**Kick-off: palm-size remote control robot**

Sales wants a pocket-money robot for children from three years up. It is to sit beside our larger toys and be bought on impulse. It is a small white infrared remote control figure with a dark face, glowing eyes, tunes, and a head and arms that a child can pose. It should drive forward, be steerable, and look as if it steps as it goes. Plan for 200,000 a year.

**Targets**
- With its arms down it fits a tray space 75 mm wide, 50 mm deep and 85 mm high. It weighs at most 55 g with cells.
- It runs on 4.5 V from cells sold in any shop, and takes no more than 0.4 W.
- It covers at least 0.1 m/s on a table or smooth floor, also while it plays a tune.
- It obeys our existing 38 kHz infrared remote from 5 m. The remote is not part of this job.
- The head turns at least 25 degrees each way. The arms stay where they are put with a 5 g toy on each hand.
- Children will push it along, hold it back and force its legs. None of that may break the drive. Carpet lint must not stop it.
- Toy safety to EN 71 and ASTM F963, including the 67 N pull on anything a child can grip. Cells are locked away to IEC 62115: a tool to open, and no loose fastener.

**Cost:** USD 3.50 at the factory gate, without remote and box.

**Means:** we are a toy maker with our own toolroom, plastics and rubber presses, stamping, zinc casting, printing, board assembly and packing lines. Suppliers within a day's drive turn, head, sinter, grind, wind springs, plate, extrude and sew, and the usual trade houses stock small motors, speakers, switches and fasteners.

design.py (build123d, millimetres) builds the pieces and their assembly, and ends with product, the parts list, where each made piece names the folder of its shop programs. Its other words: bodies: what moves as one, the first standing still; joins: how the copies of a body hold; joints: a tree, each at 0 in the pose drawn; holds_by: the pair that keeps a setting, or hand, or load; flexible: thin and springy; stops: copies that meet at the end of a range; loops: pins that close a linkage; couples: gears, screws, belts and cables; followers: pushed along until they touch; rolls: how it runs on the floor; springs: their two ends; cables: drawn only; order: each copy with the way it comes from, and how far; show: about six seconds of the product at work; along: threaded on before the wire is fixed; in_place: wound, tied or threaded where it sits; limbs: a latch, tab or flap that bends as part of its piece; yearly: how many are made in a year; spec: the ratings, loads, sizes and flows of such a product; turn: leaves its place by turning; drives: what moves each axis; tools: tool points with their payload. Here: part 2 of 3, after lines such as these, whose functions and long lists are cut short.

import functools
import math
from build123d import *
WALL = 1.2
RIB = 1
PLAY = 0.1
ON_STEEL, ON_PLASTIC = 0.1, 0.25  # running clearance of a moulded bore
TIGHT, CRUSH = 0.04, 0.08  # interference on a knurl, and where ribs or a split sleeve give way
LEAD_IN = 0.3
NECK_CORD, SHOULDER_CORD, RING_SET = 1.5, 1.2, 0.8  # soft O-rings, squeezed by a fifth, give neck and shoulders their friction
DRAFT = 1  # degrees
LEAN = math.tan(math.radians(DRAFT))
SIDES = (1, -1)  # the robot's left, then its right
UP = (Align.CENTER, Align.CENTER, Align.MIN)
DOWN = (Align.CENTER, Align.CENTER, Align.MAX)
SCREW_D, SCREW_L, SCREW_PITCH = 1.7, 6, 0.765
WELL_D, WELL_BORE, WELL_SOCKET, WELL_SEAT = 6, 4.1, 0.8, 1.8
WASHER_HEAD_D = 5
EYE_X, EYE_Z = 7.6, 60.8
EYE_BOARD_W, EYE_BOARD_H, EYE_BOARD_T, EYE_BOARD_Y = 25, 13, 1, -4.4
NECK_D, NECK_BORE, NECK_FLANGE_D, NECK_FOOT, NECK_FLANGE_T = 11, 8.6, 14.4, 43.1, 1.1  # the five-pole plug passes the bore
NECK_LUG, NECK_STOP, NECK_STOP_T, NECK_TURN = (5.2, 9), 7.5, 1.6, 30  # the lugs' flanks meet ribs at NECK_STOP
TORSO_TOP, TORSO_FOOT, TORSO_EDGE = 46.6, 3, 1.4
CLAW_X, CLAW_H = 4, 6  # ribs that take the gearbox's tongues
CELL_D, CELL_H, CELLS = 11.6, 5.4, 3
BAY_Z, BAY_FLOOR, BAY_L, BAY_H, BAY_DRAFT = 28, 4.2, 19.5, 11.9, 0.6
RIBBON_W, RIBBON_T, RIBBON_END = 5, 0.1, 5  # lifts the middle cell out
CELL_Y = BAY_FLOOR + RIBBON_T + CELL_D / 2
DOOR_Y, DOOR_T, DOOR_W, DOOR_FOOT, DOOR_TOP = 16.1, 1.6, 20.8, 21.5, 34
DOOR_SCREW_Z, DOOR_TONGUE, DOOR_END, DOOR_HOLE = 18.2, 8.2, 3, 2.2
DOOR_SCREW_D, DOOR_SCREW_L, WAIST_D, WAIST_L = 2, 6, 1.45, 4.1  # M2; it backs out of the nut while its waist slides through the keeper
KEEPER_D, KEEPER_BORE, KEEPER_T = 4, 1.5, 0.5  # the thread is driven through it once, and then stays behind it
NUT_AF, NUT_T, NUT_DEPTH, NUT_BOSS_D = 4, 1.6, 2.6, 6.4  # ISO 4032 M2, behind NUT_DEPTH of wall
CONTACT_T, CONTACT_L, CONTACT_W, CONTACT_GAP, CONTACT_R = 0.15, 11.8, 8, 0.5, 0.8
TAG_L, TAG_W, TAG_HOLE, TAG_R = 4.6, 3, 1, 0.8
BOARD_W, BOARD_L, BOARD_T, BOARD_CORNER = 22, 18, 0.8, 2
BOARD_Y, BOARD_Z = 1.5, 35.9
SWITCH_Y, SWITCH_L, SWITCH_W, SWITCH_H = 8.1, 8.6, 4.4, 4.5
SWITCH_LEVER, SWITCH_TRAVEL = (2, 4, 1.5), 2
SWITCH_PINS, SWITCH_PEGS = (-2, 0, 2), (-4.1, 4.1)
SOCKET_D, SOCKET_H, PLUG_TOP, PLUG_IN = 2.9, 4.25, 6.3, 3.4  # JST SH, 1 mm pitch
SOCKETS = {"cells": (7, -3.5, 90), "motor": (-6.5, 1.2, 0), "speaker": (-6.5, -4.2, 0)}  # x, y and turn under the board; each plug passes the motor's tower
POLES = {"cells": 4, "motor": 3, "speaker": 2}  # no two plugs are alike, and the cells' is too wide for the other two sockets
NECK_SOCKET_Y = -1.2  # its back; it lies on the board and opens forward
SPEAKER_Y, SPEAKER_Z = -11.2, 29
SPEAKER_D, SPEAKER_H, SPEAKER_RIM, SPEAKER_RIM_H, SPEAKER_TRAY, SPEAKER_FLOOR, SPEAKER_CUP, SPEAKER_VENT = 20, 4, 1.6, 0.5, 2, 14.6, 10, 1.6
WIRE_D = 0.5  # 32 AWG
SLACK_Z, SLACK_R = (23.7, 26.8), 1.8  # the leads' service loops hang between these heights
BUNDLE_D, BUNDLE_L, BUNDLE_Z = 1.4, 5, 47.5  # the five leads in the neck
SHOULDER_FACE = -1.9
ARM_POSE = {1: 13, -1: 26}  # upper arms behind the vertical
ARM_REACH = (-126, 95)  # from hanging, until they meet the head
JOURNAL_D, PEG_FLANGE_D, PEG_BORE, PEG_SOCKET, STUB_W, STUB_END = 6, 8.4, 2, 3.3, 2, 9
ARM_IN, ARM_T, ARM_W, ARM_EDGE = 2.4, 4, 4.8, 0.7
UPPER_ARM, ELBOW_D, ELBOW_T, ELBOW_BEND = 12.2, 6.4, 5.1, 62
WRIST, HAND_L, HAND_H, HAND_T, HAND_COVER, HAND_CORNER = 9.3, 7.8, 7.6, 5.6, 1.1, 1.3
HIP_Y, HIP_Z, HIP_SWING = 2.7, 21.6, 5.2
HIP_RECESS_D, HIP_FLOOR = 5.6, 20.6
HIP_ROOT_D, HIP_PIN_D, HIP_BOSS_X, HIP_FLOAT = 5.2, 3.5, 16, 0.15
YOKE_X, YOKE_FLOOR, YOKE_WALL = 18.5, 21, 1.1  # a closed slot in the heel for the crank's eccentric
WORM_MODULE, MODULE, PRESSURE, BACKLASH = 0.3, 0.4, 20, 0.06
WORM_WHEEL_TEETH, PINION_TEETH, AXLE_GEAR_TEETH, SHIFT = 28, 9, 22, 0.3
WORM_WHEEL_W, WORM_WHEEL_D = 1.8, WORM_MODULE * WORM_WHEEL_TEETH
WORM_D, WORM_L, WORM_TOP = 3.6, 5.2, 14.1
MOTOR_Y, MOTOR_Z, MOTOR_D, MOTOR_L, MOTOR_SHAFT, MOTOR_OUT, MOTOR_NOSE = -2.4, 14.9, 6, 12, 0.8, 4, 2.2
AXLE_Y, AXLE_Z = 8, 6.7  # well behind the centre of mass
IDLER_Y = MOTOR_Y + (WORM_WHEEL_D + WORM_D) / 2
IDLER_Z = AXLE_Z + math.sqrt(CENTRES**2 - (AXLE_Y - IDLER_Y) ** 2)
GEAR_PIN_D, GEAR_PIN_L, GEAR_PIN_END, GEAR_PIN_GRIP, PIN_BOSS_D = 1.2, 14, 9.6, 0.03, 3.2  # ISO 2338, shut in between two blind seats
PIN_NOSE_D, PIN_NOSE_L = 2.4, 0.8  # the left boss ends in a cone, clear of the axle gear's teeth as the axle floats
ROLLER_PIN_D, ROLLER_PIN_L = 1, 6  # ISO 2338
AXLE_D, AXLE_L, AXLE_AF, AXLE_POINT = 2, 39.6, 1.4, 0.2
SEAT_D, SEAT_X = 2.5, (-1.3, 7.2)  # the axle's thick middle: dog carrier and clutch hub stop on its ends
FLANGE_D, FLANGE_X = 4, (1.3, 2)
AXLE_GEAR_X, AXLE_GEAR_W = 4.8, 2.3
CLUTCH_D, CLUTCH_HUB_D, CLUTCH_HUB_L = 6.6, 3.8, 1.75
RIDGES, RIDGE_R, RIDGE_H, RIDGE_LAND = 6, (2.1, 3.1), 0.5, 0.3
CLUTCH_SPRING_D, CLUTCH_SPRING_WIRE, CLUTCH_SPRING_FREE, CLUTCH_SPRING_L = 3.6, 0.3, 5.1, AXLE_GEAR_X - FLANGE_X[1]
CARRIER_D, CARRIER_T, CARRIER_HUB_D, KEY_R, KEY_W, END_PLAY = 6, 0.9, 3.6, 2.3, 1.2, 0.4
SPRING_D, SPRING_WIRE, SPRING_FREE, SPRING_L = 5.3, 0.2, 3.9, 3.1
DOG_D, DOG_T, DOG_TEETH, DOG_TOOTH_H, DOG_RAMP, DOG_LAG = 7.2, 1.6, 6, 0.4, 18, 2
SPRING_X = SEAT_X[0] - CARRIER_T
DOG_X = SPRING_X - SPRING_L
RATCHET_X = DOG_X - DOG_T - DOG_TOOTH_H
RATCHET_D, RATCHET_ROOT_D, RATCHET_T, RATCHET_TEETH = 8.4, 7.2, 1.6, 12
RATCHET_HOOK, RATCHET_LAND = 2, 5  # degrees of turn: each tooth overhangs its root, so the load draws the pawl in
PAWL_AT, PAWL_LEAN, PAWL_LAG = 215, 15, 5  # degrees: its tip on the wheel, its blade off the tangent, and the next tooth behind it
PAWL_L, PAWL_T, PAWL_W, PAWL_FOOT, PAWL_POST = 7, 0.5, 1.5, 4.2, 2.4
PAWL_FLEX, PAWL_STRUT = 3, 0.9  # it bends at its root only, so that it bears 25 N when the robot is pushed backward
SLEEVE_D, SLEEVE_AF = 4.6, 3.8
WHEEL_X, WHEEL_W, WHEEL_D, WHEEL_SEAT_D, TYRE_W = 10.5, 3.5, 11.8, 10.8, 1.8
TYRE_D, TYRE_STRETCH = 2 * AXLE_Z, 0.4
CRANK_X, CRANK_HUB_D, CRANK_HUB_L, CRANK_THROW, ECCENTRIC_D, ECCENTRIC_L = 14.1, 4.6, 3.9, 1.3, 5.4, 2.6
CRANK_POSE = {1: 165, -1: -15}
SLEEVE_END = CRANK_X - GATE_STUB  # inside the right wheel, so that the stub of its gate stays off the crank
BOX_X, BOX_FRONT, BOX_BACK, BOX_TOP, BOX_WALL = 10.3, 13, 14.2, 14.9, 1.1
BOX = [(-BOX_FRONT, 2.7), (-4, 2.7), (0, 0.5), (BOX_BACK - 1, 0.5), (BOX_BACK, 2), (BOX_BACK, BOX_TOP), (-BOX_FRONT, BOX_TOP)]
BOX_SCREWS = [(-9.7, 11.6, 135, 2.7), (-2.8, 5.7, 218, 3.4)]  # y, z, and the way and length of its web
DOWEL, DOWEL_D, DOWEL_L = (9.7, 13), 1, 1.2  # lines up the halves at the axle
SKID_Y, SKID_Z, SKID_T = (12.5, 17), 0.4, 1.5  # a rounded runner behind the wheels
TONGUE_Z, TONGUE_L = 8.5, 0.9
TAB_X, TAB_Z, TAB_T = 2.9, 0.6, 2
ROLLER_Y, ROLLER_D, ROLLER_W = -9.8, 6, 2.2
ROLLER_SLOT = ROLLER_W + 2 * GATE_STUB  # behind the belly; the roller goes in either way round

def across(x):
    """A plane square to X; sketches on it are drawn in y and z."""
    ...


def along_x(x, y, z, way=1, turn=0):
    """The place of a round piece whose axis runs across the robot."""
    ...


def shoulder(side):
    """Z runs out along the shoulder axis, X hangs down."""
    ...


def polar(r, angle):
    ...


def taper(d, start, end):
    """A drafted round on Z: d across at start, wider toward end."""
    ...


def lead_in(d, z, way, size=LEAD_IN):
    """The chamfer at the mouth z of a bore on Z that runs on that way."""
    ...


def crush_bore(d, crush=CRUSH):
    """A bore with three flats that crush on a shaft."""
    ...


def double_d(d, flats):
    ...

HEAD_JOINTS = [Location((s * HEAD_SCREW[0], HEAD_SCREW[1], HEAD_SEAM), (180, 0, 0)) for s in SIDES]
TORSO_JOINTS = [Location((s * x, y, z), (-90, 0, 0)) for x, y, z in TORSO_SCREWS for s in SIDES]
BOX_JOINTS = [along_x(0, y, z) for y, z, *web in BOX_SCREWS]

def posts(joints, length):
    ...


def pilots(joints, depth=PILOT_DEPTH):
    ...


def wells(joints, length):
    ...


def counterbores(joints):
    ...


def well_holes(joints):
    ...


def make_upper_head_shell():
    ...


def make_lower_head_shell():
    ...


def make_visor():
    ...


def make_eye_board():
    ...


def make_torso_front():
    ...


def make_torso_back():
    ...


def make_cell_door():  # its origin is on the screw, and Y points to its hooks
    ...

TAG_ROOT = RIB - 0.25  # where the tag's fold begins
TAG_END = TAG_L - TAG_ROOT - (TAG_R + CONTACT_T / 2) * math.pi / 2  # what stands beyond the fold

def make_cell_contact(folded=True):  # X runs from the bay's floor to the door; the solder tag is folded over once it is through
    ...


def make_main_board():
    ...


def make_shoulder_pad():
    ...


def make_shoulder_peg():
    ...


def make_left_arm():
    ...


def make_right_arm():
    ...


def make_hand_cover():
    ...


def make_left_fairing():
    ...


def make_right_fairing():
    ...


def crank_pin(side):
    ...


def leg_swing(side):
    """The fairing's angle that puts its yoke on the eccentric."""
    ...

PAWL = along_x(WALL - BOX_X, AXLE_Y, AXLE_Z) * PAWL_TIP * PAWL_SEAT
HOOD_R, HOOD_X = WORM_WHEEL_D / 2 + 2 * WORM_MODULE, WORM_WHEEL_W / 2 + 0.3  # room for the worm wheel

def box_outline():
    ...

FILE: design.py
def gearbox_half(side):
    """One half, drawn as the left. The left has the wells for the screws and grips the gear pin; the right has the posts."""
    inner, joints = BOX_X - WALL, BOX_JOINTS if side > 0 else [along_x(0, y, z, -1) for y, z, *web in BOX_SCREWS]
    well_back, well_top = ROLLER_Y + ROLLER_D / 2 + 0.4, ROLLER_D + 0.5
    boss = SEAT_X[1] if side > 0 else WORM_WHEEL_W / 2 + PLAY  # the faces that the compound gear runs between
    nose = PIN_NOSE_L if side > 0 else 0
    with BuildSketch(across(0)) as rooms:  # one for the gears, one for the roller
        add(box_outline())
        offset(amount=-BOX_WALL, kind=Kind.INTERSECTION)
        with Locations((well_back + BOX_WALL, well_top)):
            Rectangle(10, BOX_WALL, align=(Align.MAX, Align.MIN), mode=Mode.SUBTRACT)
            Rectangle(BOX_WALL, 10, align=Align.MAX, mode=Mode.SUBTRACT)
    with BuildPart() as inside:
        add(wells(joints, inner + 0.5) if side > 0 else posts(joints, inner + 0.5))  # the lower well is also the worm's thrust stop
        for y, z, web, length in BOX_SCREWS:  # webs that tie them into the corners
            with BuildSketch(across(0)):
                with Locations(Location((y, z), web)):
                    Rectangle(length, 1.2 if side < 0 else 2, align=(Align.MIN, Align.CENTER))
            extrude(amount=inner + 0.5, taper=-0.6 * DRAFT)
        add(along_x(0, ROLLER_Y, ROLLER_D / 2) * Rot(-DRAFT, 0, 0) * Solid.make_cylinder(ROLLER_PIN_D / 2 + BOX_WALL, inner + 0.6))
        add(along_x(0, *DOWEL) * taper(DOWEL_D + 2 * RIB, 0, inner + 0.5))
        add(along_x(0, IDLER_Y, IDLER_Z) * taper(PIN_BOSS_D, boss + nose, inner + 0.5))  # boss of the gear pin, and its web
        if nose:
            with Locations(along_x(boss, IDLER_Y, IDLER_Z)):
                Cone(PIN_NOSE_D / 2, PIN_BOSS_D / 2, nose, align=UP)
        with BuildSketch(across(boss + 0.5)):
            with Locations((IDLER_Y, IDLER_Z)):
                Rectangle(WALL, BOX_TOP - BOX_WALL / 2 - IDLER_Z, align=(Align.CENTER, Align.MIN))
        extrude(amount=inner - boss, taper=-0.6 * DRAFT)
    with BuildPart() as half:
        extrude(across(0) * box_outline(), amount=BOX_X, dir=(1, 0, 0), taper=DRAFT)
        with BuildSketch(across(0)):  # the tongues that the torso holds
            with Locations(((BOX_BACK - BOX_FRONT) / 2, TONGUE_Z)):
                Rectangle(BOX_FRONT + BOX_BACK + 2 * TONGUE_L, WALL + 0.08)
        extrude(amount=CLAW_X + 1, taper=0.6 * DRAFT)
        with BuildSketch(across(0)):  # the skid
            with Locations((sum(SKID_Y) / 2, SKID_Z + SKID_T / 2)):
                SlotCenterToCenter(SKID_Y[1] - SKID_Y[0], SKID_T)
        extrude(amount=BOX_X, taper=0.6 * DRAFT)
        with BuildSketch(across(TAB_X)):
            with Locations((-BOX_FRONT + 0.1, TAB_Z)):
                RectangleRounded(TAB_T, BOX[0][1] + BOX_WALL - PLAY - TAB_Z, 0.5, align=Align.MIN)
        extrude(amount=BOX_X - TAB_X, taper=DRAFT)
        with Locations((0, DOOR_Y - NUT_DEPTH - NUT_T - 2 * PLAY, DOOR_SCREW_Z - DOOR_SCREW_D / 2 - 2 * PLAY)):  # backs the door's nut
            Box(NUT_AF, WALL, 3, align=(Align.CENTER, Align.MAX, Align.MAX))
        with Locations((0, MOTOR_Y, BOX_TOP - RIB / 2)):  # the motor's tower
            Cylinder(MOTOR_D / 2 + BOX_WALL, MOTOR_Z + MOTOR_L + WALL - BOX_TOP + RIB / 2, align=UP)
        with Locations(along_x(0, IDLER_Y, IDLER_Z)):  # hood of the worm wheel
            Cylinder(HOOD_R + BOX_WALL, HOOD_X + BOX_WALL, align=UP)
        split(bisect_by=Plane.YZ)
        extrude(rooms.sketch, amount=inner, taper=DRAFT, mode=Mode.SUBTRACT)
        with Locations(along_x(0, IDLER_Y, IDLER_Z)):
            Cylinder(HOOD_R, HOOD_X, align=UP, mode=Mode.SUBTRACT)
        with Locations((0, MOTOR_Y, MOTOR_Z)):
            Cylinder((MOTOR_D - CRUSH) / 2, MOTOR_L + 2 * PLAY, align=UP, mode=Mode.SUBTRACT)  # the halves spring on the can
            Cylinder(MOTOR_D / 2 - RIB, MOTOR_L + 2 * RIB, align=UP, mode=Mode.SUBTRACT)
            Cylinder(WORM_D / 2 + 2 * WORM_MODULE, 2, align=DOWN, mode=Mode.SUBTRACT)
            with Locations((0, MOTOR_D / 2 - 0.2, 0.8)):  # opens the tower to the hood
                Box(2 * HOOD_X, 2, 3, align=DOWN, mode=Mode.SUBTRACT)
        add(inside.part)
        bearing = AXLE_D + ON_STEEL if side > 0 else SLEEVE_D + ON_PLASTIC
        add([along_x(0, AXLE_Y, AXLE_Z) * cut for cut in (Solid.make_cylinder(bearing / 2, BOX_X), lead_in(bearing, inner, 1))], mode=Mode.SUBTRACT)
        with Locations((0, well_back, well_top)):  # the roller's slot
            Box(ROLLER_SLOT, 10, 10, align=(Align.CENTER, Align.MAX, Align.MAX), mode=Mode.SUBTRACT)
        with Locations(along_x(0, ROLLER_Y, ROLLER_D / 2)):  # its pin lies shut in between the halves
            Cylinder((ROLLER_PIN_D + PLAY) / 2, ROLLER_PIN_L / 2 + PLAY, align=UP, mode=Mode.SUBTRACT)
        add(along_x(0, ROLLER_Y, ROLLER_D / 2) * lead_in(ROLLER_PIN_D + PLAY, ROLLER_SLOT / 2, 1), mode=Mode.SUBTRACT)
        idler = along_x(boss, IDLER_Y, IDLER_Z)
        if side > 0:
            extrude(idler * crush_bore(GEAR_PIN_D, GEAR_PIN_GRIP), amount=GEAR_PIN_END - boss, dir=(1, 0, 0), mode=Mode.SUBTRACT)
            add(idler * lead_in(GEAR_PIN_D - GEAR_PIN_GRIP, 0, 1), mode=Mode.SUBTRACT)
            add(along_x(0, *DOWEL) * Solid.make_cylinder((DOWEL_D + PLAY) / 2, DOWEL_L + 2 * PLAY), mode=Mode.SUBTRACT)
            add(counterbores(joints), mode=Mode.SUBTRACT)
            add(well_holes(joints), mode=Mode.SUBTRACT)
        else:
            add([idler * Solid.make_cylinder((GEAR_PIN_D + PLAY / 2) / 2, GEAR_PIN_L - GEAR_PIN_END - boss + 2 * PLAY), idler * lead_in(GEAR_PIN_D, 0, 1, 0.4)], mode=Mode.SUBTRACT)
            add(pilots(joints), mode=Mode.SUBTRACT)
    return half.part


def make_left_gearbox_half():
    with BuildPart() as half:
        add(gearbox_half(1))
    return half.part


def make_right_gearbox_half():
    with BuildPart() as dowel:
        Cylinder(DOWEL_D / 2, DOWEL_L, align=UP)
        chamfer(dowel.edges().group_by(Axis.Z)[-1], LEAD_IN)
    with BuildPart() as post:  # of the pawl
        Box(PAWL_POST, PAWL_POST, PAWL_W + 2 * PLAY + LEAD_IN, align=UP)
        chamfer(post.edges().group_by(Axis.Z)[-1], LEAD_IN)
    with BuildPart() as half:
        add(gearbox_half(-1))
        mirror(about=Plane.YZ, mode=Mode.REPLACE)
        add([along_x(0, *DOWEL) * dowel.part, PAWL * post.part])
    return half.part


def gear_outline(module, teeth, shift=0.0, turn=0.0):
    """Involute teeth; the middle of the first lies at the angle turn."""
    pitch = module * teeth / 2
    base = pitch * math.cos(math.radians(PRESSURE))
    root, tip = pitch + module * (shift - 1.25), pitch + module * (1 + shift)
    involute = lambda r: math.tan(math.acos(base / r)) - math.acos(base / r)
    thick = module * (math.pi / 2 + 2 * shift * math.tan(math.radians(PRESSURE))) - BACKLASH / 2
    half = lambda r: math.degrees(thick / (2 * pitch) + involute(pitch) - involute(max(r, base)))
    start = max(base, root)
    radii = [start + (tip - start) * f for f in (0, 0.2, 0.55, 1)]
    with BuildSketch() as gear:
        with BuildLine():
            for k in range(teeth):
                mid, step = turn + 360 * k / teeth, 360 / teeth
                for way in SIDES:
                    Spline(*[polar(r, mid + way * half(r)) for r in radii])
                    if start > root:
                        Line(polar(root, mid + way * half(root)), polar(start, mid + way * half(start)))
                ThreePointArc(polar(tip, mid - half(tip)), polar(tip, mid), polar(tip, mid + half(tip)))
                ThreePointArc(polar(root, mid + half(root)), polar(root, mid + step / 2), polar(root, mid + step - half(root)))
        make_face()
    return gear.sketch


def make_worm():  # one start, right-handed; its origin lies level with the worm wheel's axis
    lead, slope = math.pi * WORM_MODULE, math.tan(math.radians(PRESSURE))
    low, top = WORM_TOP - IDLER_Z - WORM_L, WORM_TOP - IDLER_Z
    first = -3 * lead
    with BuildPart() as groove:
        with BuildLine() as path:
            Helix(lead, lead, WORM_D / 2, center=(0, 0, first))
        with BuildSketch(Plane.XZ):
            gap = lambda depth: lead / 4 + BACKLASH / 2 + depth * slope
            inner, outer = -1.25 * WORM_MODULE, 1.25 * WORM_MODULE
            Polygon(*[(WORM_D / 2 + r, first + way * gap(r)) for r, way in ((inner, -1), (outer, -1), (outer, 1), (inner, 1))], align=None)
        sweep(path=path.line, is_frenet=True)
    with BuildPart() as worm:
        with Locations(Location((0, 0, low), 90)):
            Cylinder(WORM_D / 2 + WORM_MODULE, WORM_L, align=UP)
        for k in range(7):
            add(groove.part.moved(Pos(0, 0, k * lead)), mode=Mode.SUBTRACT)
        extrude(Pos(0, 0, top) * crush_bore(MOTOR_SHAFT), amount=WORM_TOP - MOTOR_Z + MOTOR_OUT, dir=(0, 0, -1), mode=Mode.SUBTRACT)  # the shaft bottoms in it
        add(lead_in(MOTOR_SHAFT - CRUSH, top, -1), mode=Mode.SUBTRACT)
    return worm.part


def make_compound_gear():
    end, bore = AXLE_GEAR_X + AXLE_GEAR_W, GEAR_PIN_D + ON_STEEL
    with BuildPart() as gear:
        extrude(gear_outline(WORM_MODULE, WORM_WHEEL_TEETH), amount=WORM_WHEEL_W / 2, both=True)
        extrude(gear_outline(MODULE, PINION_TEETH, SHIFT), amount=end, dir=(0, 0, 1))
        Cylinder(bore / 2, 20, mode=Mode.SUBTRACT)
        add(lead_in(bore, end, -1), mode=Mode.SUBTRACT)
    return gear.part


def ridges(grow=0.0):
    """The clutch's ridges, which hang under z = 0 with flanks at 45 degrees."""
    high, land = RIDGE_H + grow, RIDGE_LAND / 2 - grow
    with BuildPart() as ridge:
        with BuildSketch(across(RIDGE_R[0] - 2 * grow)):
            Polygon((-land - high, 0), (-land, -high), (land, -high), (land + high, 0), align=None)
        extrude(amount=RIDGE_R[1] - RIDGE_R[0] + 4 * grow)
    return [Rot(0, 0, 360 * k / RIDGES) * ridge.part for k in range(RIDGES)]


def make_axle_gear():  # loose on the axle
    line = math.degrees(math.atan2(AXLE_Z - IDLER_Z, AXLE_Y - IDLER_Y))
    mesh = line + 180 + line * PINION_TEETH / AXLE_GEAR_TEETH + 180 / AXLE_GEAR_TEETH
    with BuildPart() as gear:
        extrude(gear_outline(MODULE, AXLE_GEAR_TEETH, -SHIFT, mesh), amount=AXLE_GEAR_W, dir=(0, 0, 1))
        add([Pos(0, 0, SEAT_X[1] - AXLE_GEAR_X) * groove for groove in ridges(PLAY / 2)], mode=Mode.SUBTRACT)
        Cylinder((SEAT_D + ON_STEEL) / 2, AXLE_GEAR_W, align=UP, mode=Mode.SUBTRACT)
        add(lead_in(SEAT_D + ON_STEEL, 0, 1, 0.15), mode=Mode.SUBTRACT)
    return gear.part


def make_clutch_hub():
    with BuildPart() as hub:
        Cylinder(CLUTCH_D / 2, WALL, align=UP)
        Cylinder(CLUTCH_HUB_D / 2, CLUTCH_HUB_L, align=UP)  # runs against the gearbox's wall
        add(ridges())
        Cylinder((AXLE_D - TIGHT) / 2, CLUTCH_HUB_L, align=UP, mode=Mode.SUBTRACT)
        add(lead_in(AXLE_D - TIGHT, 0, 1, PLAY), mode=Mode.SUBTRACT)
    return hub.part


def keyed(grow=0.0):
    """The section that the dog slides on."""
    with BuildSketch() as section:
        Circle((CARRIER_HUB_D + grow) / 2)
        RectangleRounded(2 * KEY_R + grow, KEY_W + grow, 0.35)
    return section.sketch


def make_dog_carrier():
    length = SEAT_X[0] - RATCHET_X - END_PLAY
    with BuildPart() as carrier:
        extrude(keyed(), amount=length, dir=(0, 0, 1))
        chamfer(carrier.edges().group_by(Axis.Z)[-1], 0.25)
        Cylinder(CARRIER_D / 2, CARRIER_T, align=UP)  # the spring's seat
        Cylinder((AXLE_D - TIGHT) / 2, length, align=UP, mode=Mode.SUBTRACT)
        add(lead_in(AXLE_D - TIGHT, 0, 1, PLAY), mode=Mode.SUBTRACT)
    return carrier.part


def face_teeth():
    """Saw teeth on z = 0: steep on their clockwise side, ramped on the other."""
    with BuildPart() as teeth:
        with BuildSketch(Plane.YZ):
            Polygon((0, 0), (0.25 + DOG_TOOTH_H / math.tan(math.radians(DOG_RAMP)), 0), (0.25, DOG_TOOTH_H), (0, DOG_TOOTH_H), align=None)
        extrude(amount=DOG_D)
        Cylinder(DOG_D / 2 - PLAY, 2, mode=Mode.INTERSECT)
        Cylinder(DOG_D / 2 - RIB, 2, mode=Mode.SUBTRACT)
    return [Rot(0, 0, 360 * k / DOG_TEETH) * teeth.part for k in range(DOG_TEETH)]


def make_ratchet_dog():
    with BuildPart() as dog:
        Cylinder(DOG_D / 2, DOG_T, align=UP)
        add([Pos(0, 0, DOG_T) * tooth for tooth in face_teeth()])
        extrude(keyed(ON_PLASTIC), amount=DOG_T, dir=(0, 0, 1), mode=Mode.SUBTRACT)
        add(lead_in(CARRIER_HUB_D + ON_PLASTIC, 0, 1), mode=Mode.SUBTRACT)
    return dog.part


def make_ratchet_wheel():  # face teeth for the dog, rim teeth for the pawl, and a sleeve for the right wheel
    step, slope = 360 / RATCHET_TEETH, 1.4
    with BuildPart() as wheel:
        with BuildSketch():
            Polygon(*[polar(d / 2, PAWL_AT + PAWL_LAG + k * step + lag) for k in range(RATCHET_TEETH)
                      for d, lag in ((RATCHET_ROOT_D, 0), (RATCHET_D, -RATCHET_HOOK), (RATCHET_D, RATCHET_LAND - RATCHET_HOOK))], align=None)
        extrude(amount=-RATCHET_T)
        Cone(RATCHET_ROOT_D / 2 - PLAY, RATCHET_ROOT_D / 2 + slope * RATCHET_T, RATCHET_T, align=DOWN, mode=Mode.INTERSECT)  # eases the pawl aside as the gearbox closes
        add([Rot(0, 0, DOG_LAG) * tooth for tooth in face_teeth()])
        Cylinder(SLEEVE_D / 2, WHEEL_X + RATCHET_X, align=DOWN)
        extrude(double_d(SLEEVE_D, SLEEVE_AF), amount=SLEEVE_END + RATCHET_X, dir=(0, 0, -1))
        Cylinder((AXLE_D + ON_STEEL) / 2, 20, mode=Mode.SUBTRACT)
        add(lead_in(AXLE_D + ON_STEEL, 0, -1), mode=Mode.SUBTRACT)
    return wheel.part


def spring(d, wire, length):
    with BuildPart() as coil:
        Cylinder(d / 2, length, align=UP)
        Cylinder(d / 2 - wire, length, align=UP, mode=Mode.SUBTRACT)
    return coil.part


def make_ratchet_spring():
    return spring(SPRING_D, SPRING_WIRE, SPRING_L)


def make_clutch_spring():
    return spring(CLUTCH_SPRING_D, CLUTCH_SPRING_WIRE, CLUTCH_SPRING_L)


def make_pawl():  # a blade that springs back into the teeth by itself; it has no pivot for grease to clog
    with BuildPart() as pawl:
        with BuildSketch(Plane.XY.offset(2 * PLAY)) as blade:
            RectangleRounded(PAWL_FOOT, PAWL_FOOT, 0.5)
            Rectangle(PAWL_FOOT / 2 + PAWL_L, PAWL_T, align=(Align.MIN, Align.MAX))
            fillet(blade.vertices().sort_by_distance((PAWL_FOOT / 2, -PAWL_T / 2, 0))[:2], 0.5)
            with Locations((PAWL_FOOT / 2, 0)):
                Polygon((PAWL_FLEX - RIB, 0), (PAWL_FLEX + RIB, -PAWL_STRUT), (PAWL_L, -PAWL_STRUT), (PAWL_L, 0), align=None)
        extrude(amount=PAWL_W)
        with BuildSketch():  # keeps the blade off the wall
            RectangleRounded(PAWL_FOOT, PAWL_FOOT, 0.5)
        extrude(amount=PAWL_W)
        Box(PAWL_POST - CRUSH, PAWL_POST - CRUSH, 2 * PAWL_W, align=UP, mode=Mode.SUBTRACT)
    return pawl.part


FLATS_X = (-CRANK_X + 2 * PLAY, WHEEL_X)  # the axle has flats beyond these: they clock the cranks, and the left wheel stops on their shoulder
AXLE = [(0, -AXLE_L / 2), (AXLE_D / 2 - AXLE_POINT, -AXLE_L / 2), (AXLE_D / 2, AXLE_POINT - AXLE_L / 2), (AXLE_D / 2, SEAT_X[0]), (SEAT_D / 2, SEAT_X[0]),
        (SEAT_D / 2, FLANGE_X[0]), (FLANGE_D / 2, FLANGE_X[0]), (FLANGE_D / 2, FLANGE_X[1]), (SEAT_D / 2, FLANGE_X[1]), (SEAT_D / 2, SEAT_X[1]),
        (AXLE_D / 2, SEAT_X[1]), (AXLE_D / 2, AXLE_L / 2 - AXLE_POINT), (AXLE_D / 2 - AXLE_POINT, AXLE_L / 2), (0, AXLE_L / 2)]


def make_axle():
    with BuildPart() as axle:
        with BuildSketch(Plane.XZ):
            Polygon(*AXLE, align=None)
        revolve(axis=Axis.Z)
        for z, align in zip(FLATS_X, (DOWN, UP)):
            with Locations(*[(s * (AXLE_AF + AXLE_D) / 2, 0, z) for s in SIDES]):
                Box(AXLE_D, AXLE_D, AXLE_L, align=align, mode=Mode.SUBTRACT)
    return axle.part


def wheel_blank():
    rim, web = (WHEEL_W - TYRE_W) / 2, (WHEEL_W - WALL) / 2
    with BuildPart() as wheel:
        Cylinder(WHEEL_D / 2, WHEEL_W, align=UP)
        chamfer(wheel.edges().filter_by(GeomType.CIRCLE), 0.2)
        with BuildSketch(Plane.XZ):
            with Locations((WHEEL_SEAT_D / 2, rim)):  # the tyre's groove
                Rectangle(2, TYRE_W, align=Align.MIN)
            with Locations((SLEEVE_D / 2 + RIB, 0), (SLEEVE_D / 2 + RIB, WHEEL_W - web)):  # cored from both sides
                Rectangle((WHEEL_SEAT_D - SLEEVE_D) / 2 - 2 * RIB, web, align=Align.MIN)
        revolve(axis=Axis.Z, mode=Mode.SUBTRACT)
    return wheel.part


def axle_socket(depth):
    """A tight bore for the axle's flats, up from z = 0."""
    with BuildPart() as socket:
        extrude(double_d(AXLE_D - TIGHT, AXLE_AF - TIGHT), amount=depth, dir=(0, 0, 1))
        loft([double_d(AXLE_D + LEAD_IN, AXLE_AF + LEAD_IN), Pos(0, 0, LEAD_IN) * double_d(AXLE_D - PLAY, AXLE_AF - PLAY)], ruled=True)
    return socket.part


def make_left_wheel():
    with BuildPart() as wheel:
        add(wheel_blank())
        add(axle_socket(WHEEL_W), mode=Mode.SUBTRACT)
    return wheel.part


def make_right_wheel():  # keyed by the sleeve's flats, between their shoulder and the crank
    with BuildPart() as wheel:
        add(wheel_blank())
        extrude(double_d(SLEEVE_D + PLAY, SLEEVE_AF + PLAY), amount=WHEEL_W, dir=(0, 0, 1), mode=Mode.SUBTRACT)
        chamfer(wheel.faces().filter_by(Plane.XY).group_by(Axis.Z)[0].sort_by_distance((0, 0, 0))[0].inner_wires()[0].edges(), 0.2)
    return wheel.part


def make_tyre():
    with BuildPart() as tyre:
        Cylinder(TYRE_D / 2, TYRE_W)
        fillet(tyre.edges().filter_by(GeomType.CIRCLE), 0.5)
        Cylinder((WHEEL_SEAT_D - TYRE_STRETCH) / 2, TYRE_W, mode=Mode.SUBTRACT)
    return tyre.part


def make_crank():  # the axle runs on into its eccentric, and bottoms there
    with BuildPart() as crank:
        add(taper(CRANK_HUB_D, 0, CRANK_HUB_L))  # it also keeps the wheel on
        with Locations((CRANK_THROW, 0, CRANK_HUB_L)):
            Cylinder(ECCENTRIC_D / 2, ECCENTRIC_L, align=UP)
        chamfer(crank.edges().group_by(Axis.Z)[-1], LEAD_IN)
        add(axle_socket(AXLE_L / 2 - CRANK_X), mode=Mode.SUBTRACT)
    return crank.part

def make_roller():
    with BuildPart() as roller:
        Cylinder(ROLLER_D / 2, ROLLER_W)
        fillet(roller.edges().filter_by(GeomType.CIRCLE), 0.9)
        Cylinder((ROLLER_PIN_D + 1.5 * PLAY) / 2, ROLLER_W, mode=Mode.SUBTRACT)
    return roller.part


# ---- Bought parts


def make_screw(d=SCREW_D, length=SCREW_L, head_d=3.2, head_h=1.4, washer_d=0.0, point=0.4):
    """Pan head with a cross recess."""
    with BuildPart() as screw:
        Cylinder(head_d / 2, head_h, align=UP)
        fillet(screw.edges().group_by(Axis.Z)[-1], 0.5 * head_h)
        if washer_d:
            Cylinder(washer_d / 2, 0.4, align=UP)
        Cylinder(d / 2, length, align=DOWN)
        chamfer(screw.edges().group_by(Axis.Z)[0], point)
        with Locations((0, 0, head_h)):
            for turn in (0, 90):
                Box(0.55 * head_d, 0.4, 0.55 * head_h, rotation=(0, 0, turn), align=DOWN, mode=Mode.SUBTRACT)
    return screw.part


def make_door_screw():
    with BuildPart() as screw:
        add(make_screw(DOOR_SCREW_D, DOOR_SCREW_L, 4, 1.6, point=0.25))
        Cylinder(DOOR_SCREW_D, WAIST_L, align=DOWN, mode=Mode.SUBTRACT)
        Cylinder(WAIST_D / 2, WAIST_L, align=DOWN)
    return screw.part


def make_keeper():
    with BuildPart() as keeper:
        Cylinder(KEEPER_D / 2, KEEPER_T, align=DOWN)
        Cylinder(KEEPER_BORE / 2, KEEPER_T, align=DOWN, mode=Mode.SUBTRACT)
    return keeper.part


def make_nut():
    with BuildPart() as nut:
        with BuildSketch():
            RegularPolygon(NUT_AF / 2, 6, major_radius=False)
            Circle(DOOR_SCREW_D / 2, mode=Mode.SUBTRACT)
        extrude(amount=NUT_T)
    return nut.part


def make_ribbon():  # about the cells' axis: glued to the bay's floor, round the middle cell, and folded down under the door
    r = (CELL_D + RIBBON_T) / 2
    with BuildPart() as ribbon:
        with BuildSketch():
            with BuildLine():
                Line((-r, -RIBBON_END), (-r, 0))
                CenterArc((0, 0), r, 180, -180)
                Line((r, 0), (r, -RIBBON_END))
            trace(line_width=RIBBON_T)
        extrude(amount=RIBBON_W / 2, both=True)
    return ribbon.part


def make_o_ring(bore, cord):
    with BuildPart() as ring:
        Torus((bore + cord) / 2, cord / 2)
    return ring.part


def make_sleeve():
    with BuildPart() as sleeve:
        Cylinder(BUNDLE_D / 2 + 0.25, BUNDLE_L, align=UP)
        Cylinder(BUNDLE_D / 2, BUNDLE_L, align=UP, mode=Mode.SUBTRACT)
    return sleeve.part


def make_pin(d, length):
    with BuildPart() as pin:
        Cylinder(d / 2, length, align=UP)
        chamfer(pin.edges().filter_by(GeomType.CIRCLE), 0.1)
    return pin.part


def make_cell():
    with BuildPart() as cell:
        Cylinder(CELL_D / 2, CELL_H - 0.5, align=UP)
        fillet(cell.edges().filter_by(GeomType.CIRCLE), 0.4)
        Cylinder(0.39 * CELL_D, CELL_H, align=UP)  # minus
    return cell.part


def make_motor_can():
    with BuildPart() as can:
        Cylinder(MOTOR_D / 2, MOTOR_L, align=DOWN)
        fillet(can.edges().group_by(Axis.Z)[-1], 0.3)
        Cylinder(MOTOR_NOSE / 2, 0.5, align=UP)
        with Locations((0, 0, -MOTOR_L)):
            Cylinder(MOTOR_D / 2 - 0.5, 0.8, mode=Mode.SUBTRACT)  # the rear cap lies inside the rim
        with Locations((0, 0, 0.5)):
            Cylinder(MOTOR_SHAFT / 2 + 0.03, MOTOR_L - 1.5, align=DOWN, mode=Mode.SUBTRACT)
    return can.part


def make_motor_shaft():
    with BuildPart() as shaft:
        with Locations((0, 0, MOTOR_OUT)):
            Cylinder(MOTOR_SHAFT / 2, MOTOR_OUT + MOTOR_L - 3, align=DOWN)
        chamfer(shaft.edges().group_by(Axis.Z)[-1], 0.1)
    return shaft.part


def make_speaker_basket():
    a, b, g = SPEAKER_D / 2 - SPEAKER_RIM - 0.8, SPEAKER_FLOOR / 2, -SPEAKER_RIM_H
    with BuildPart() as basket:
        with BuildSketch(Plane.XZ):
            Polygon((0, -SPEAKER_TRAY), (b, -SPEAKER_TRAY), (a, g), (SPEAKER_D / 2, g), (SPEAKER_D / 2, g - 0.5), (a + 0.5, g - 0.5),
                    (b + 0.4, -SPEAKER_TRAY - 0.5), (0, -SPEAKER_TRAY - 0.5), align=None)
        revolve(axis=Axis.Z)
        with PolarLocations((SPEAKER_CUP + SPEAKER_FLOOR) / 4, 6):
            Cylinder(SPEAKER_VENT / 2, 10, mode=Mode.SUBTRACT)
        with Locations((0, 0, -SPEAKER_H)):  # the magnet in its cup
            Cylinder(SPEAKER_CUP / 2, SPEAKER_H - SPEAKER_TRAY, align=UP)
        fillet(basket.edges().group_by(Axis.Z)[0], 0.5)
        with Locations((0, -(SPEAKER_FLOOR + SPEAKER_CUP) / 4, -SPEAKER_TRAY - 0.5)):  # terminals
            Box(3.8, 1.7, 0.6, align=DOWN)
        with BuildSketch():  # gasket
            Circle(SPEAKER_D / 2)
            Circle(SPEAKER_D / 2 - SPEAKER_RIM, mode=Mode.SUBTRACT)
        extrude(amount=g)
    return basket.part


def make_speaker_cone():
    a, g, c = SPEAKER_D / 2 - SPEAKER_RIM - 0.02, -SPEAKER_RIM_H, 0.36 * SPEAKER_CUP
    low = 0.6 - SPEAKER_TRAY
    line = [(a, g), (a - 2.2, g), (c, low), (c / 2, low + 0.7), (0, low + 0.9)]
    with BuildPart() as cone:
        with BuildSketch(Plane.XZ):
            Polygon(*line, *[(r, z + 0.25) for r, z in line[::-1]], align=None)
        revolve(axis=Axis.Z)
    return cone.part


def make_switch_body():  # right-angle slide switch; the lever points to +Y
    with BuildPart() as body:
        Box(SWITCH_L, SWITCH_H, SWITCH_W, align=UP)
        with Locations((0, SWITCH_H / 2, SWITCH_W / 2)):
            Box(SWITCH_LEVER[0] + SWITCH_TRAVEL + 0.04, 2, SWITCH_LEVER[2] + 0.2, mode=Mode.SUBTRACT)
        for xs, size in ((SWITCH_PINS, (0.6, 0.4)), (SWITCH_PEGS, (0.3, 1.1))):  # legs, clipped after soldering
            with Locations(*[(x, 0, 0) for x in xs]):
                Box(*size, BOARD_T + 0.6, align=DOWN)
    return body.part


def make_switch_lever():
    with BuildPart() as lever:
        with Locations((-SWITCH_TRAVEL / 2, SWITCH_H / 2 - 0.95, SWITCH_W / 2)):
            Box(SWITCH_LEVER[0], SWITCH_LEVER[1] + 0.95, SWITCH_LEVER[2], align=(Align.CENTER, Align.MIN, Align.CENTER))
    return lever.part


def plug_nose(ways, grow):
    """The plug's keyed nose."""
    with BuildPart() as nose:
        with Locations((0, 0, SOCKET_H)):
            Box(ways + 1 + grow, 1.7 + grow, PLUG_IN, align=DOWN)
            with Locations((0, 1, 0)):
                Box(0.6 + grow, 0.4 + grow, PLUG_IN, align=DOWN)
    return nose.part


def make_socket(ways):
    with BuildPart() as socket:
        Box(ways + 2, SOCKET_D, SOCKET_H, align=UP)
        add(plug_nose(ways, 0), mode=Mode.SUBTRACT)
    return socket.part


def make_plug(ways):
    with BuildPart() as plug:
        add(plug_nose(ways, 0.02))
        with Locations((0, 0, SOCKET_H)):
            Box(ways + 2, SOCKET_D - 0.1, PLUG_TOP - SOCKET_H, align=UP)
    return plug.part


# ---- Places

HIP = Pos(0, HIP_Y, HIP_Z)
LEG = {s: HIP * Rot(leg_swing(s), 0, 0) * HIP.inverse() for s in SIDES}
ARM = {s: shoulder(s).location * Rot(0, 0, s * ARM_POSE[s]) for s in SIDES}
HANDS = {s: ARM[s] * Location((UPPER_ARM, 0, ARM_IN), -s * ELBOW_BEND) * Pos(WRIST + HAND_L / 2, 0, 0) for s in SIDES}
CONTACT = {s: Plane((s * BAY_L / 2, BAY_FLOOR, BAY_Z), (s * BAY_DRAFT * LEAN, 1, 0), (-s, BAY_DRAFT * LEAN, 0)).location for s in SIDES}
MOTOR = Location((0, MOTOR_Y, MOTOR_Z), (180, 0, 0))
SPEAKER = Location((0, SPEAKER_Y, SPEAKER_Z), (90, 0, -90))
SWITCH = Pos(0, SWITCH_Y, BOARD_Z + BOARD_T)
DOOR = Plane((0, DOOR_Y, DOOR_SCREW_Z), (-1, 0, 0), (0, 1, 0)).location
UNDER_BOARD = {name: Location((x, y, BOARD_Z), turn) * Rot(180, 0, 0) for name, (x, y, turn) in SOCKETS.items()}
HEAD_LINK = [Location((0, NECK_SOCKET_Y, BOARD_Z + BOARD_T + SOCKET_D / 2), (90, 0, 0)), Location((0, EYE_BOARD_Y, EYE_Z), (-90, 0, 0))]  # on the main board, and behind the eye board
SEATED = Pos(0, 0, WELL_SEAT)

if __name__ == "__main__":
    screw, hip_screw, cell, contact, tyre, crank = make_screw(), make_screw(washer_d=WASHER_HEAD_D), make_cell(), make_cell_contact(), make_tyre(), make_crank()
    pad, peg, cover = make_shoulder_pad(), make_shoulder_peg(), make_hand_cover()
    shoulder_ring, head_plug = make_o_ring(JOURNAL_D, SHOULDER_CORD), make_plug(5)
    assembly = Compound(children=[
        Location() * make_torso_front(),  # Torso front-1
        Location() * make_torso_back(),  # Torso back-1
        Location() * make_upper_head_shell(),  # Upper head shell-1
        Location() * make_lower_head_shell(),  # Lower head shell-1
        Location() * make_visor(),  # Visor-1
        Location((0, EYE_BOARD_Y, EYE_Z), (90, 0, 0)) * make_eye_board(),  # Eye board-1
        *[ARM[s] * pad for s in SIDES],  # Shoulder pad
        *[ARM[s] * peg for s in SIDES],  # Shoulder peg
        *[ARM[s] * Pos(0, 0, SHOULDER_FACE - WALL - RING_SET * SHOULDER_CORD / 2) * shoulder_ring for s in SIDES],  # Shoulder O-ring
        Pos(0, 0, TORSO_TOP - WALL - RING_SET * NECK_CORD / 2) * make_o_ring(NECK_D, NECK_CORD),  # Neck O-ring-1
        Pos(0, 0, BUNDLE_Z) * make_sleeve(),  # Lead sleeve-1
        ARM[1] * Pos(0, 0, ARM_IN) * make_left_arm(),  # Left arm-1
        ARM[-1] * Pos(0, 0, ARM_IN) * make_right_arm(),  # Right arm-1
        *[HANDS[s] * cover for s in SIDES],  # Hand cover
        LEG[1] * make_left_fairing(),  # Left fairing-1
        LEG[-1] * make_right_fairing(),  # Right fairing-1
        Location() * make_left_gearbox_half(),  # Left gearbox half-1
        Location() * make_right_gearbox_half(),  # Right gearbox half-1
        MOTOR * make_motor_can(),  # Motor can-1
        MOTOR * make_motor_shaft(),  # Motor shaft-1
        Location((0, MOTOR_Y, IDLER_Z), 90) * make_worm(),  # Worm-1
        along_x(0, IDLER_Y, IDLER_Z) * make_compound_gear(),  # Compound gear-1
        along_x(GEAR_PIN_END - GEAR_PIN_L, IDLER_Y, IDLER_Z) * make_pin(GEAR_PIN_D, GEAR_PIN_L),  # Gear pin-1
        along_x(0, AXLE_Y, AXLE_Z, 1, CRANK_POSE[1]) * make_axle(),  # Axle-1
        along_x(FLANGE_X[1], AXLE_Y, AXLE_Z) * make_clutch_spring(),  # Clutch spring-1
        along_x(AXLE_GEAR_X, AXLE_Y, AXLE_Z) * make_axle_gear(),  # Axle gear-1
        along_x(SEAT_X[1], AXLE_Y, AXLE_Z) * make_clutch_hub(),  # Clutch hub-1
        along_x(SEAT_X[0], AXLE_Y, AXLE_Z, -1) * make_dog_carrier(),  # Dog carrier-1
        along_x(DOG_X, AXLE_Y, AXLE_Z) * make_ratchet_spring(),  # Ratchet spring-1
        along_x(DOG_X, AXLE_Y, AXLE_Z, -1) * make_ratchet_dog(),  # Ratchet dog-1
        along_x(RATCHET_X, AXLE_Y, AXLE_Z) * make_ratchet_wheel(),  # Ratchet wheel-1
        PAWL * make_pawl(),  # Pawl-1
        along_x(WHEEL_X, AXLE_Y, AXLE_Z, 1, CRANK_POSE[1]) * make_left_wheel(),  # Left wheel-1
        along_x(-WHEEL_X, AXLE_Y, AXLE_Z, -1) * make_right_wheel(),  # Right wheel-1
        *[along_x(s * (WHEEL_X + WHEEL_W / 2), AXLE_Y, AXLE_Z) * tyre for s in SIDES],  # Tyre
        *[along_x(s * CRANK_X, AXLE_Y, AXLE_Z, s, CRANK_POSE[s]) * crank for s in SIDES],  # Crank
        along_x(0, ROLLER_Y, ROLLER_D / 2) * make_roller(),  # Roller-1
        along_x(-ROLLER_PIN_L / 2, ROLLER_Y, ROLLER_D / 2) * make_pin(ROLLER_PIN_D, ROLLER_PIN_L),  # Roller pin-1
        Location((0, BOARD_Y, BOARD_Z)) * make_main_board(),  # Main board-1
        SWITCH * make_switch_body(),  # Slide switch-1
        SWITCH * make_switch_lever(),  # Switch lever-1
        UNDER_BOARD["cells"] * make_socket(POLES["cells"]),  # Supply socket-1
        UNDER_BOARD["cells"] * make_plug(POLES["cells"]),  # Supply plug-1
        UNDER_BOARD["motor"] * make_socket(POLES["motor"]),  # Motor socket-1
        UNDER_BOARD["motor"] * make_plug(POLES["motor"]),  # Motor plug-1
        UNDER_BOARD["speaker"] * make_socket(POLES["speaker"]),  # Socket-1
        UNDER_BOARD["speaker"] * make_plug(POLES["speaker"]),  # Plug-1
        HEAD_LINK[0] * make_socket(5),  # Neck socket-1
        HEAD_LINK[1] * make_socket(5),  # Head socket-1
        *[at * head_plug for at in HEAD_LINK],  # Head plug
        SPEAKER * make_speaker_basket(),  # Speaker-1
        SPEAKER * make_speaker_cone(),  # Speaker cone-1
        *[CONTACT[s] * contact for s in SIDES],  # Cell contact
        *[along_x(CELL_H * (CELLS / 2 - k), CELL_Y, BAY_Z, -1) * cell for k in range(CELLS)],  # Cell
        along_x(0, CELL_Y, BAY_Z) * make_ribbon(),  # Pull ribbon-1
        DOOR * make_cell_door(),  # Cell door-1
        DOOR * Pos(0, 0, DOOR_T) * make_door_screw(),  # Door screw-1
        DOOR * make_keeper(),  # Screw keeper-1
        DOOR * Pos(0, 0, -NUT_DEPTH - NUT_T) * make_nut(),  # Door nut-1
        *[at * SEATED * screw for at in TORSO_JOINTS],  # Torso screw
        *[at * SEATED * screw for at in HEAD_JOINTS],  # Head screw
        *[at * SEATED * screw for at in BOX_JOINTS],  # Gearbox screw
        *[along_x(s * (HIP_FLOOR + HIP_FLOAT), HIP_Y, HIP_Z, s) * hip_screw for s in SIDES],  # Hip screw
    ])

X, Y, Z = [1, 0, 0], [0, 1, 0], [0, 0, 1]
LEFT, RIGHT, FRONT, BACK, ABOVE, BELOW = X, [-1, 0, 0], [0, -1, 0], Y, Z, [0, 0, -1]
NAMES = {1: ("left", "Left", 1), -1: ("right", "Right", 2)}
WHITE, BLACK, NATURAL = "#f4f4f6 plastic", "#141414 plastic", "#ece9dc plastic"
MOTOR_NAME = "coreless motor 6 x 12, shaft 0.8, 4.5 V, 30 ohm winding, 20000 rpm at 45 mA"
SPEAKER_NAME = "small loudspeaker 20 x 4, 100 ohm, 0.25 W"
SWITCH_NAME = "miniature right-angle slide switch SK-12D07 with clipped legs, 0.5 A 50 V"
PLUGGED = {"Supply socket-1": "Supply plug-1", "Motor socket-1": "Motor plug-1", "Socket-1": "Plug-1"}  # under the board; the last is the speaker's


def made(material, finish, *names, **more):
    return {name: {"folder": name.lower().replace(" ", "_"), "material": material, "finish": finish, **more} for name in names}


def copies(name, count):
    return [f"{name}-{k + 1}" for k in range(count)]


def put(names, way=None, travel=0):
    return {"put": [names] if isinstance(names, str) else names, **({"from": list(way), "travel": travel} if way else {})}


def hinge(name, at, axis, **more):
    return {"name": name, "type": "hinge", "on": "torso", "moves": name, "at": list(at), "axis": list(axis), **more}


def arm_steps(side):
    name, Name, k = NAMES[side]
    axes = Plane(ARM[side])
    return {"group": f"{name} arm", "steps": [
        put(f"{Name} arm-1"), put(f"Hand cover-{k}", -axes.z_dir, 4), put(f"Shoulder pad-{k}", -axes.x_dir, 12)]}


def lead(colour, *points):
    return {"d": WIRE_D, "finish": f"{colour} plastic", "through": [list(p) if isinstance(p[0], str) else ["torso", *p] for p in points]}


def in_sleeve(k):
    return polar((BUNDLE_D - WIRE_D) / 2, (162, 234, 90, 306, 18)[k])


def into_plug(name, pole):
    """The leads take the two poles on either side of the plug's middle; the others stay empty."""
    apart = 1 + POLES[name] % 2
    return list((UNDER_BOARD[name] * Pos(pole * apart / 2, 0, PLUG_TOP)).position), ABOVE


def bow(a, b, z, way):
    """A half circle from the place a in plan to b at height z, that hangs (way -1) or arches."""
    a, b = Vector(*a[:2], z), Vector(*b[:2], z)
    crown = (a + b) / 2 + Vector(0, 0, way * (b - a).length / 2)
    return (list(a), [0, 0, way]), (list(crown), list((b - a).normalized())), (list(b), [0, 0, -way])


def loop_to_plug(start, name, pole):
    """A slack loop: down at start, round a half circle, and up into the plug."""
    return *bow(start, into_plug(name, pole)[0], SLACK_Z[0], -1), into_plug(name, pole)


def speaker_lead(pole):
    """35 long and wound once round, so that the front can lie beside the back while it is plugged in."""
    x, y = into_plug("speaker", -pole)[0][:2]
    down, up, again = (x - 0.8 * pole, y - 2 * SLACK_R), (x - 0.7 * pole, y), (x - 0.1 * pole, y - 2 * SLACK_R)
    return lead("white", ([-TERMINAL[0], TERMINAL[1], SPEAKER_Z + pole], [-0.3 * (1 + pole), 0.15, -1]),
                *bow(down, up, SLACK_Z[0], -1), *bow(up, again, SLACK_Z[1], 1), *loop_to_plug(again, "speaker", -pole))


def motor_lead(colour, pole):
    top, side = (-pole / 2, MOTOR_Y), (pole / 2 - MOTOR_D / 2 - 2.2, MOTOR_Y + 0.5)
    return lead(colour, ([*top, MOTOR_Z + MOTOR_L - 0.4], ABOVE), *bow(top, side, MOTOR_Z + MOTOR_L + WALL, 1), *loop_to_plug(side, "motor", pole))


def head_lead(k, colour):
    """A loop in the head gives 25 of slack, which is drawn down the neck for plugging."""
    x, mouth, z = k - 2, NECK_SOCKET_Y - PLUG_TOP, HEAD_LINK[0].position.Z
    loop = [(EYE_BOARD_Y + PLUG_TOP, 0, BACK), (5, 3.2, ABOVE), (8.5, 6.7, BACK), (12, 2.7, BELOW), (6, -3.3, FRONT)]
    return lead(colour, *[("neck", [x, y, EYE_Z + up], way) for y, up, way in loop], *[("neck", [*in_sleeve(k), BUNDLE_Z + up], BELOW) for up in (BUNDLE_L, 0)],
                ([0.6 * x, -NECK_BORE / 2, z + 2 * SLACK_R], FRONT), ([x, mouth, z + 2 * SLACK_R], FRONT), ([x, mouth - SLACK_R, z + SLACK_R], BELOW), ([x, mouth, z], BACK))


TAG = (BAY_L / 2 + TAG_R + TAG_END - 1.8 * TAG_HOLE, BAY_FLOOR - TAG_ROOT - TAG_R - CONTACT_T)
WHEEL_TURN = -360 * WORM_WHEEL_TEETH * AXLE_GEAR_TEETH / PINION_TEETH  # of the rotor, forward
TERMINAL = ((SPEAKER_FLOOR + SPEAKER_CUP) / 4, SPEAKER_Y + SPEAKER_TRAY + 1.1)

product = {
    "name": "Infrared toy robot",
    "yearly": 200000,
    "pieces": {
        **made("ABS", WHITE, "Torso front", "Torso back", "Cell door", "Upper head shell", "Lower head shell", "Shoulder pad", "Hand cover",
               "Left fairing", "Right fairing", "Left gearbox half", "Right gearbox half"),
        **made("PC", WHITE, "Left arm", "Right arm"),
        **made("PC", "#c9cbcc plastic", "Shoulder peg"),
        **made("PC", "#0b0809 plastic", "Visor"),  # smoked: it passes the eyes' light and infrared
        **made("acetal (POM)", NATURAL, "Worm", "Axle gear", "Dog carrier", "Ratchet wheel", "Crank"),
        **made("PA6", NATURAL, "Compound gear", "Clutch hub", "Ratchet dog", "Pawl"),
        **made("acetal (POM)", BLACK, "Left wheel", "Right wheel", "Roller"),
        **made("rubber NR", "black rubber", "Tyre"),
        **made("bolt steel 23MnB4", "nickel", "Axle"),
        **made("stainless steel 304", "stainless steel", "Ratchet spring"),
        **made("spring steel", "steel", "Clutch spring"),
        **made("stainless spring steel 301", "nickel", "Cell contact", flexible=True, set=True),
        **made("FR4", "green", "Main board", "Eye board"),
        "Motor can": {"bought": MOTOR_NAME, "material": "steel, nickel plated", "finish": "nickel", "grams": 1.4},
        "Motor shaft": {"bought": MOTOR_NAME, "material": "stainless steel", "finish": "steel", "grams": 0.07},
        "Speaker": {"bought": SPEAKER_NAME, "material": "zinc steel", "finish": "zinc steel", "grams": 2.45},
        "Speaker cone": {"bought": SPEAKER_NAME, "material": "polyester film", "finish": "black", "grams": 0.08, "flexible": True},
        "Slide switch": {"bought": SWITCH_NAME, "material": "zinc steel", "finish": "zinc steel", "grams": 0.35},
        "Switch lever": {"bought": SWITCH_NAME, "material": "pom", "finish": BLACK, "grams": 0.04},
        "Supply socket": {"bought": "JST SH socket BM04B-SRSS-TB, 4 poles, 1 A", "material": "PA6", "finish": NATURAL, "grams": 0.11},
        "Supply plug": {"bought": "JST SH plug SHR-04V-S, 4 poles, 1 A", "material": "PA6", "finish": NATURAL, "grams": 0.07},
        "Motor socket": {"bought": "JST SH socket BM03B-SRSS-TB, 3 poles, 1 A", "material": "PA6", "finish": NATURAL, "grams": 0.09},
        "Motor plug": {"bought": "JST SH plug SHR-03V-S, 3 poles, 1 A", "material": "PA6", "finish": NATURAL, "grams": 0.05},
        "Socket": {"bought": "JST SH socket BM02B-SRSS-TB, 2 poles, 1 A", "material": "PA6", "finish": NATURAL, "grams": 0.07},
        "Plug": {"bought": "JST SH plug SHR-02V-S, 2 poles, 1 A", "material": "PA6", "finish": NATURAL, "grams": 0.04},
        "Head socket": {"bought": "JST SH socket BM05B-SRSS-TB, 5 poles, 1 A", "material": "PA6", "finish": NATURAL, "grams": 0.13},
        "Neck socket": {"bought": "JST SH side-entry socket SM05B-SRSS-TB, 5 poles, 1 A", "material": "PA6", "finish": NATURAL, "grams": 0.13},
        "Head plug": {"bought": "JST SH plug SHR-05V-S, 5 poles, 1 A", "material": "PA6", "finish": NATURAL, "grams": 0.08},
        "Cell": {"bought": "LR44 alkaline button cell 1.5 V, 120 mAh", "material": "steel", "finish": "nickel", "grams": 1.95},
        **{name: {"bought": f"ORING {bore}x{cord}", "material": "silicone", "finish": "clear"}
           for name, bore, cord in (("Shoulder O-ring", JOURNAL_D, SHOULDER_CORD), ("Neck O-ring", NECK_D, NECK_CORD))},
        "Lead sleeve": {"bought": "heat-shrink sleeve 2.4, cut to 5", "material": "polyolefin", "finish": BLACK, "grams": 0.01, "flexible": True},
        "Pull ribbon": {"bought": f"polyester ribbon {RIBBON_W} x {RIBBON_T}, cut to 28", "material": "fabric", "finish": "red", "grams": 0.01, "flexible": True},
        "Gear pin": {"bought": f"ISO2338 {GEAR_PIN_D}x{GEAR_PIN_L}"},
        "Roller pin": {"bought": f"ISO2338 {ROLLER_PIN_D}x{ROLLER_PIN_L}"},
        "Door screw": {"bought": f"captive pan-head screw M{DOOR_SCREW_D} x {DOOR_SCREW_L} with a waisted shank, cross recess", "material": "steel", "finish": "nickel", "grams": 0.23,
                       "threads": [{"male": True, "d": DOOR_SCREW_D, "pitch": 0.4, "from": [0, 0, -WAIST_L], "to": [0, 0, -DOOR_SCREW_L]}]},
        "Door nut": {"bought": f"ISO4032 M{DOOR_SCREW_D}"},
        "Screw keeper": {"bought": f"nylon retaining washer for M2, {KEEPER_D} x {KEEPER_BORE} x {KEEPER_T}", "material": "PA6", "finish": NATURAL, "grams": 0.006, "flexible": True},
        **{name: {"bought": f"TAPPING {SCREW_D}x{SCREW_L}"} for name in ("Torso screw", "Head screw", "Gearbox screw")},
        "Hip screw": {"bought": f"washer-head tapping screw {SCREW_D} x {SCREW_L}, cross recess", "material": "steel", "finish": "nickel", "grams": 0.19,
                      "threads": [{"male": True, "d": SCREW_D, "pitch": -SCREW_PITCH, "from": [0, 0, 0], "to": [0, 0, -SCREW_L]}]},
    },
    "bodies": {
        "torso": ["Torso front-1", "Torso back-1"],
        "neck": ["Lower head shell-1", "Upper head shell-1", "Visor-1", "Eye board-1", "Head socket-1", "Head plug-2", *copies("Head screw", 2), "Neck O-ring-1",
                 "Lead sleeve-1"],  # the sleeve rides on the leads
        **{f"{name} shoulder": [f"Shoulder peg-{k}", f"Shoulder O-ring-{k}", f"Shoulder pad-{k}", f"{Name} arm-1", f"Hand cover-{k}"] for name, Name, k in NAMES.values()},
        **{f"{name} hip": [f"{Name} fairing-1"] for name, Name, k in NAMES.values()},
        "axle": ["Axle-1", "Axle gear-1", "Clutch hub-1", "Clutch spring-1", "Dog carrier-1", "Left wheel-1", "Tyre-1", "Ratchet spring-1", *copies("Crank", 2)],
        "dog": ["Ratchet dog-1"],
        "right wheel": ["Ratchet wheel-1", "Right wheel-1", "Tyre-2"],
        "compound gear": ["Compound gear-1"],
        "rotor": ["Motor shaft-1", "Worm-1"],
        "roller": ["Roller-1"],
        "switch": ["Switch lever-1"],
    },
    "joins": [
        ["Speaker-1", "Torso front-1", "glue"], ["Pull ribbon-1", "Torso back-1", "glue"],
        *[[f"{piece}-{k}", f"{Name} arm-1", "glue"] for name, Name, k in NAMES.values() for piece in ("Shoulder peg", "Shoulder pad", "Hand cover")],  # solvent cement
        *[[f"Tyre-{k}", f"{Name} wheel-1", "press"] for name, Name, k in NAMES.values()],  # stretched into its groove
        *[[name, "Axle-1", "press"] for name in ("Clutch hub-1", "Dog carrier-1", "Left wheel-1", *copies("Crank", 2))],  # on its knurls and flats
        ["Worm-1", "Motor shaft-1", "press"], ["Gear pin-1", "Left gearbox half-1", "press"], ["Pawl-1", "Right gearbox half-1", "press"],
        ["Door nut-1", "Torso back-1", "press"],
        *[[name, "Torso back-1", "stake"] for name in copies("Cell contact", 2)],
        *[[name, "Main board-1", "solder"] for name in ("Slide switch-1", "Neck socket-1", *PLUGGED)], ["Head socket-1", "Eye board-1", "solder"],
        *[[p, s, "press"] for p, s in zip([*copies("Head plug", 2), *PLUGGED.values()], ["Neck socket-1", "Head socket-1", *PLUGGED])],  # plugged, with a friction lock
    ],
    "joints": [
        hinge("axle", (0, AXLE_Y, AXLE_Z), X),
        hinge("right wheel", (-WHEEL_X, AXLE_Y, AXLE_Z), X),
        hinge("compound gear", (0, IDLER_Y, IDLER_Z), X),
        hinge("rotor", (0, MOTOR_Y, MOTOR_Z), Z),
        hinge("roller", (0, ROLLER_Y, ROLLER_D / 2), X),
        {"name": "dog", "type": "slide", "on": "axle", "moves": "dog", "at": [DOG_X, AXLE_Y, AXLE_Z], "axis": X, "range": [0, DOG_TOOTH_H + PLAY]},
        *[hinge(f"{NAMES[s][0]} hip", (s * HIP_FLOOR, HIP_Y, HIP_Z), X, range=[-HIP_SWING - leg_swing(s), HIP_SWING - leg_swing(s)]) for s in SIDES],  # the cranks' stroke
        *[hinge(f"{NAMES[s][0]} shoulder", shoulder(s).origin, shoulder(s).z_dir * -s, range=[ARM_POSE[s] + a for a in ARM_REACH],
                holds_by=[f"Shoulder O-ring-{NAMES[s][2]}", "Torso front-1"]) for s in SIDES],
        hinge("neck", (0, 0, TORSO_TOP), Z, range=[-NECK_TURN, NECK_TURN], holds_by=["Neck O-ring-1", "Torso front-1"]),
        {"name": "switch", "type": "slide", "on": "torso", "moves": "switch", "at": list(SWITCH.position), "axis": X, "range": [0, SWITCH_TRAVEL],
         "holds_by": ["Switch lever-1", "Slide switch-1"]},
    ],
    "stops": [
        *[{"joint": "neck", "at": s * NECK_TURN, "between": ["Lower head shell-1", "Torso back-1"]} for s in SIDES],
        *[{"joint": f"{NAMES[s][0]} shoulder", "at": ARM_POSE[s] + a, "between": [f"{NAMES[s][1]} arm-1", "Lower head shell-1"]} for s in SIDES for a in ARM_REACH],
        *[{"joint": "switch", "at": at, "between": ["Switch lever-1", "Slide switch-1"]} for at in (0, SWITCH_TRAVEL)],
    ],
    "loops": [{"between": [f"{NAMES[s][0]} hip", "axle"], "type": "slot", "at": [s * (YOKE_X + YOKE_FLOOR) / 2, *crank_pin(s)], "axis": X, "along": list(Plane(LEG[s]).z_dir)} for s in SIDES],
    "couples": [
        {"follows": "compound gear", "drive": "rotor", "ratio": 1 / WORM_WHEEL_TEETH, "between": ["Compound gear-1", "Worm-1"]},
        {"follows": "axle", "drive": "compound gear", "ratio": -PINION_TEETH / AXLE_GEAR_TEETH, "between": ["Axle gear-1", "Compound gear-1"]},
    ],
    "limbs": [{"name": "pawl", "of": "Pawl-1", "box": [[PAWL_FOOT / 2 + RIB, -RIB, 0], [PAWL_FOOT + PAWL_L, RIB, 2 * PAWL_W]],
               "at": list((PAWL * Pos(PAWL_FOOT / 2 + RIB, -PAWL_T / 2, 2 * PLAY + PAWL_W / 2)).position), "axis": X, "range": [-6, 0]}],
    "followers": [
        {"joint": "dog", "between": ["Ratchet dog-1", "Ratchet wheel-1"], "toward": -1},
        {"joint": "pawl", "between": ["pawl", "Ratchet wheel-1"], "toward": 1},
    ],
    "springs": [{"copy": "Ratchet spring-1", "from": ["axle", [SPRING_X, AXLE_Y, AXLE_Z]], "to": ["dog", [DOG_X, AXLE_Y, AXLE_Z]]},
                {"copy": "Clutch spring-1", "from": ["axle", [FLANGE_X[1], AXLE_Y, AXLE_Z]], "to": ["axle", [AXLE_GEAR_X, AXLE_Y, AXLE_Z]]}],
    "rolls": {"along": FRONT, "wheels": [["axle", "Tyre-1"], ["right wheel", "Tyre-2"], ["roller", "Roller-1"]], "driven_by": "axle"},
    # 0.05 mN m at 45 mA, and 0.14 at the 110 mA that the cells give at stall. Through 68 to 1 at 35 % the axle gets 1.2 and 3.4 mN m, at 290 rpm at most.
    # The controller ramps the bridge up and down over 0.25 s and rests it for 0.1 s before it reverses: 0.8 m/s2, where the roller would lift at 2.
    "drives": [{"joint": "rotor", "by": ["Motor can-1", "Motor shaft-1"], "rated": 0.00005, "peak": 0.00014, "speed": 120000, "brake": False}],
    "tools": [{"on": f"{NAMES[s][1]} arm-1", "at": list((HANDS[s] * Pos(0, 0, HAND_T / 2)).position), "payload_kg": 0.005} for s in SIDES],
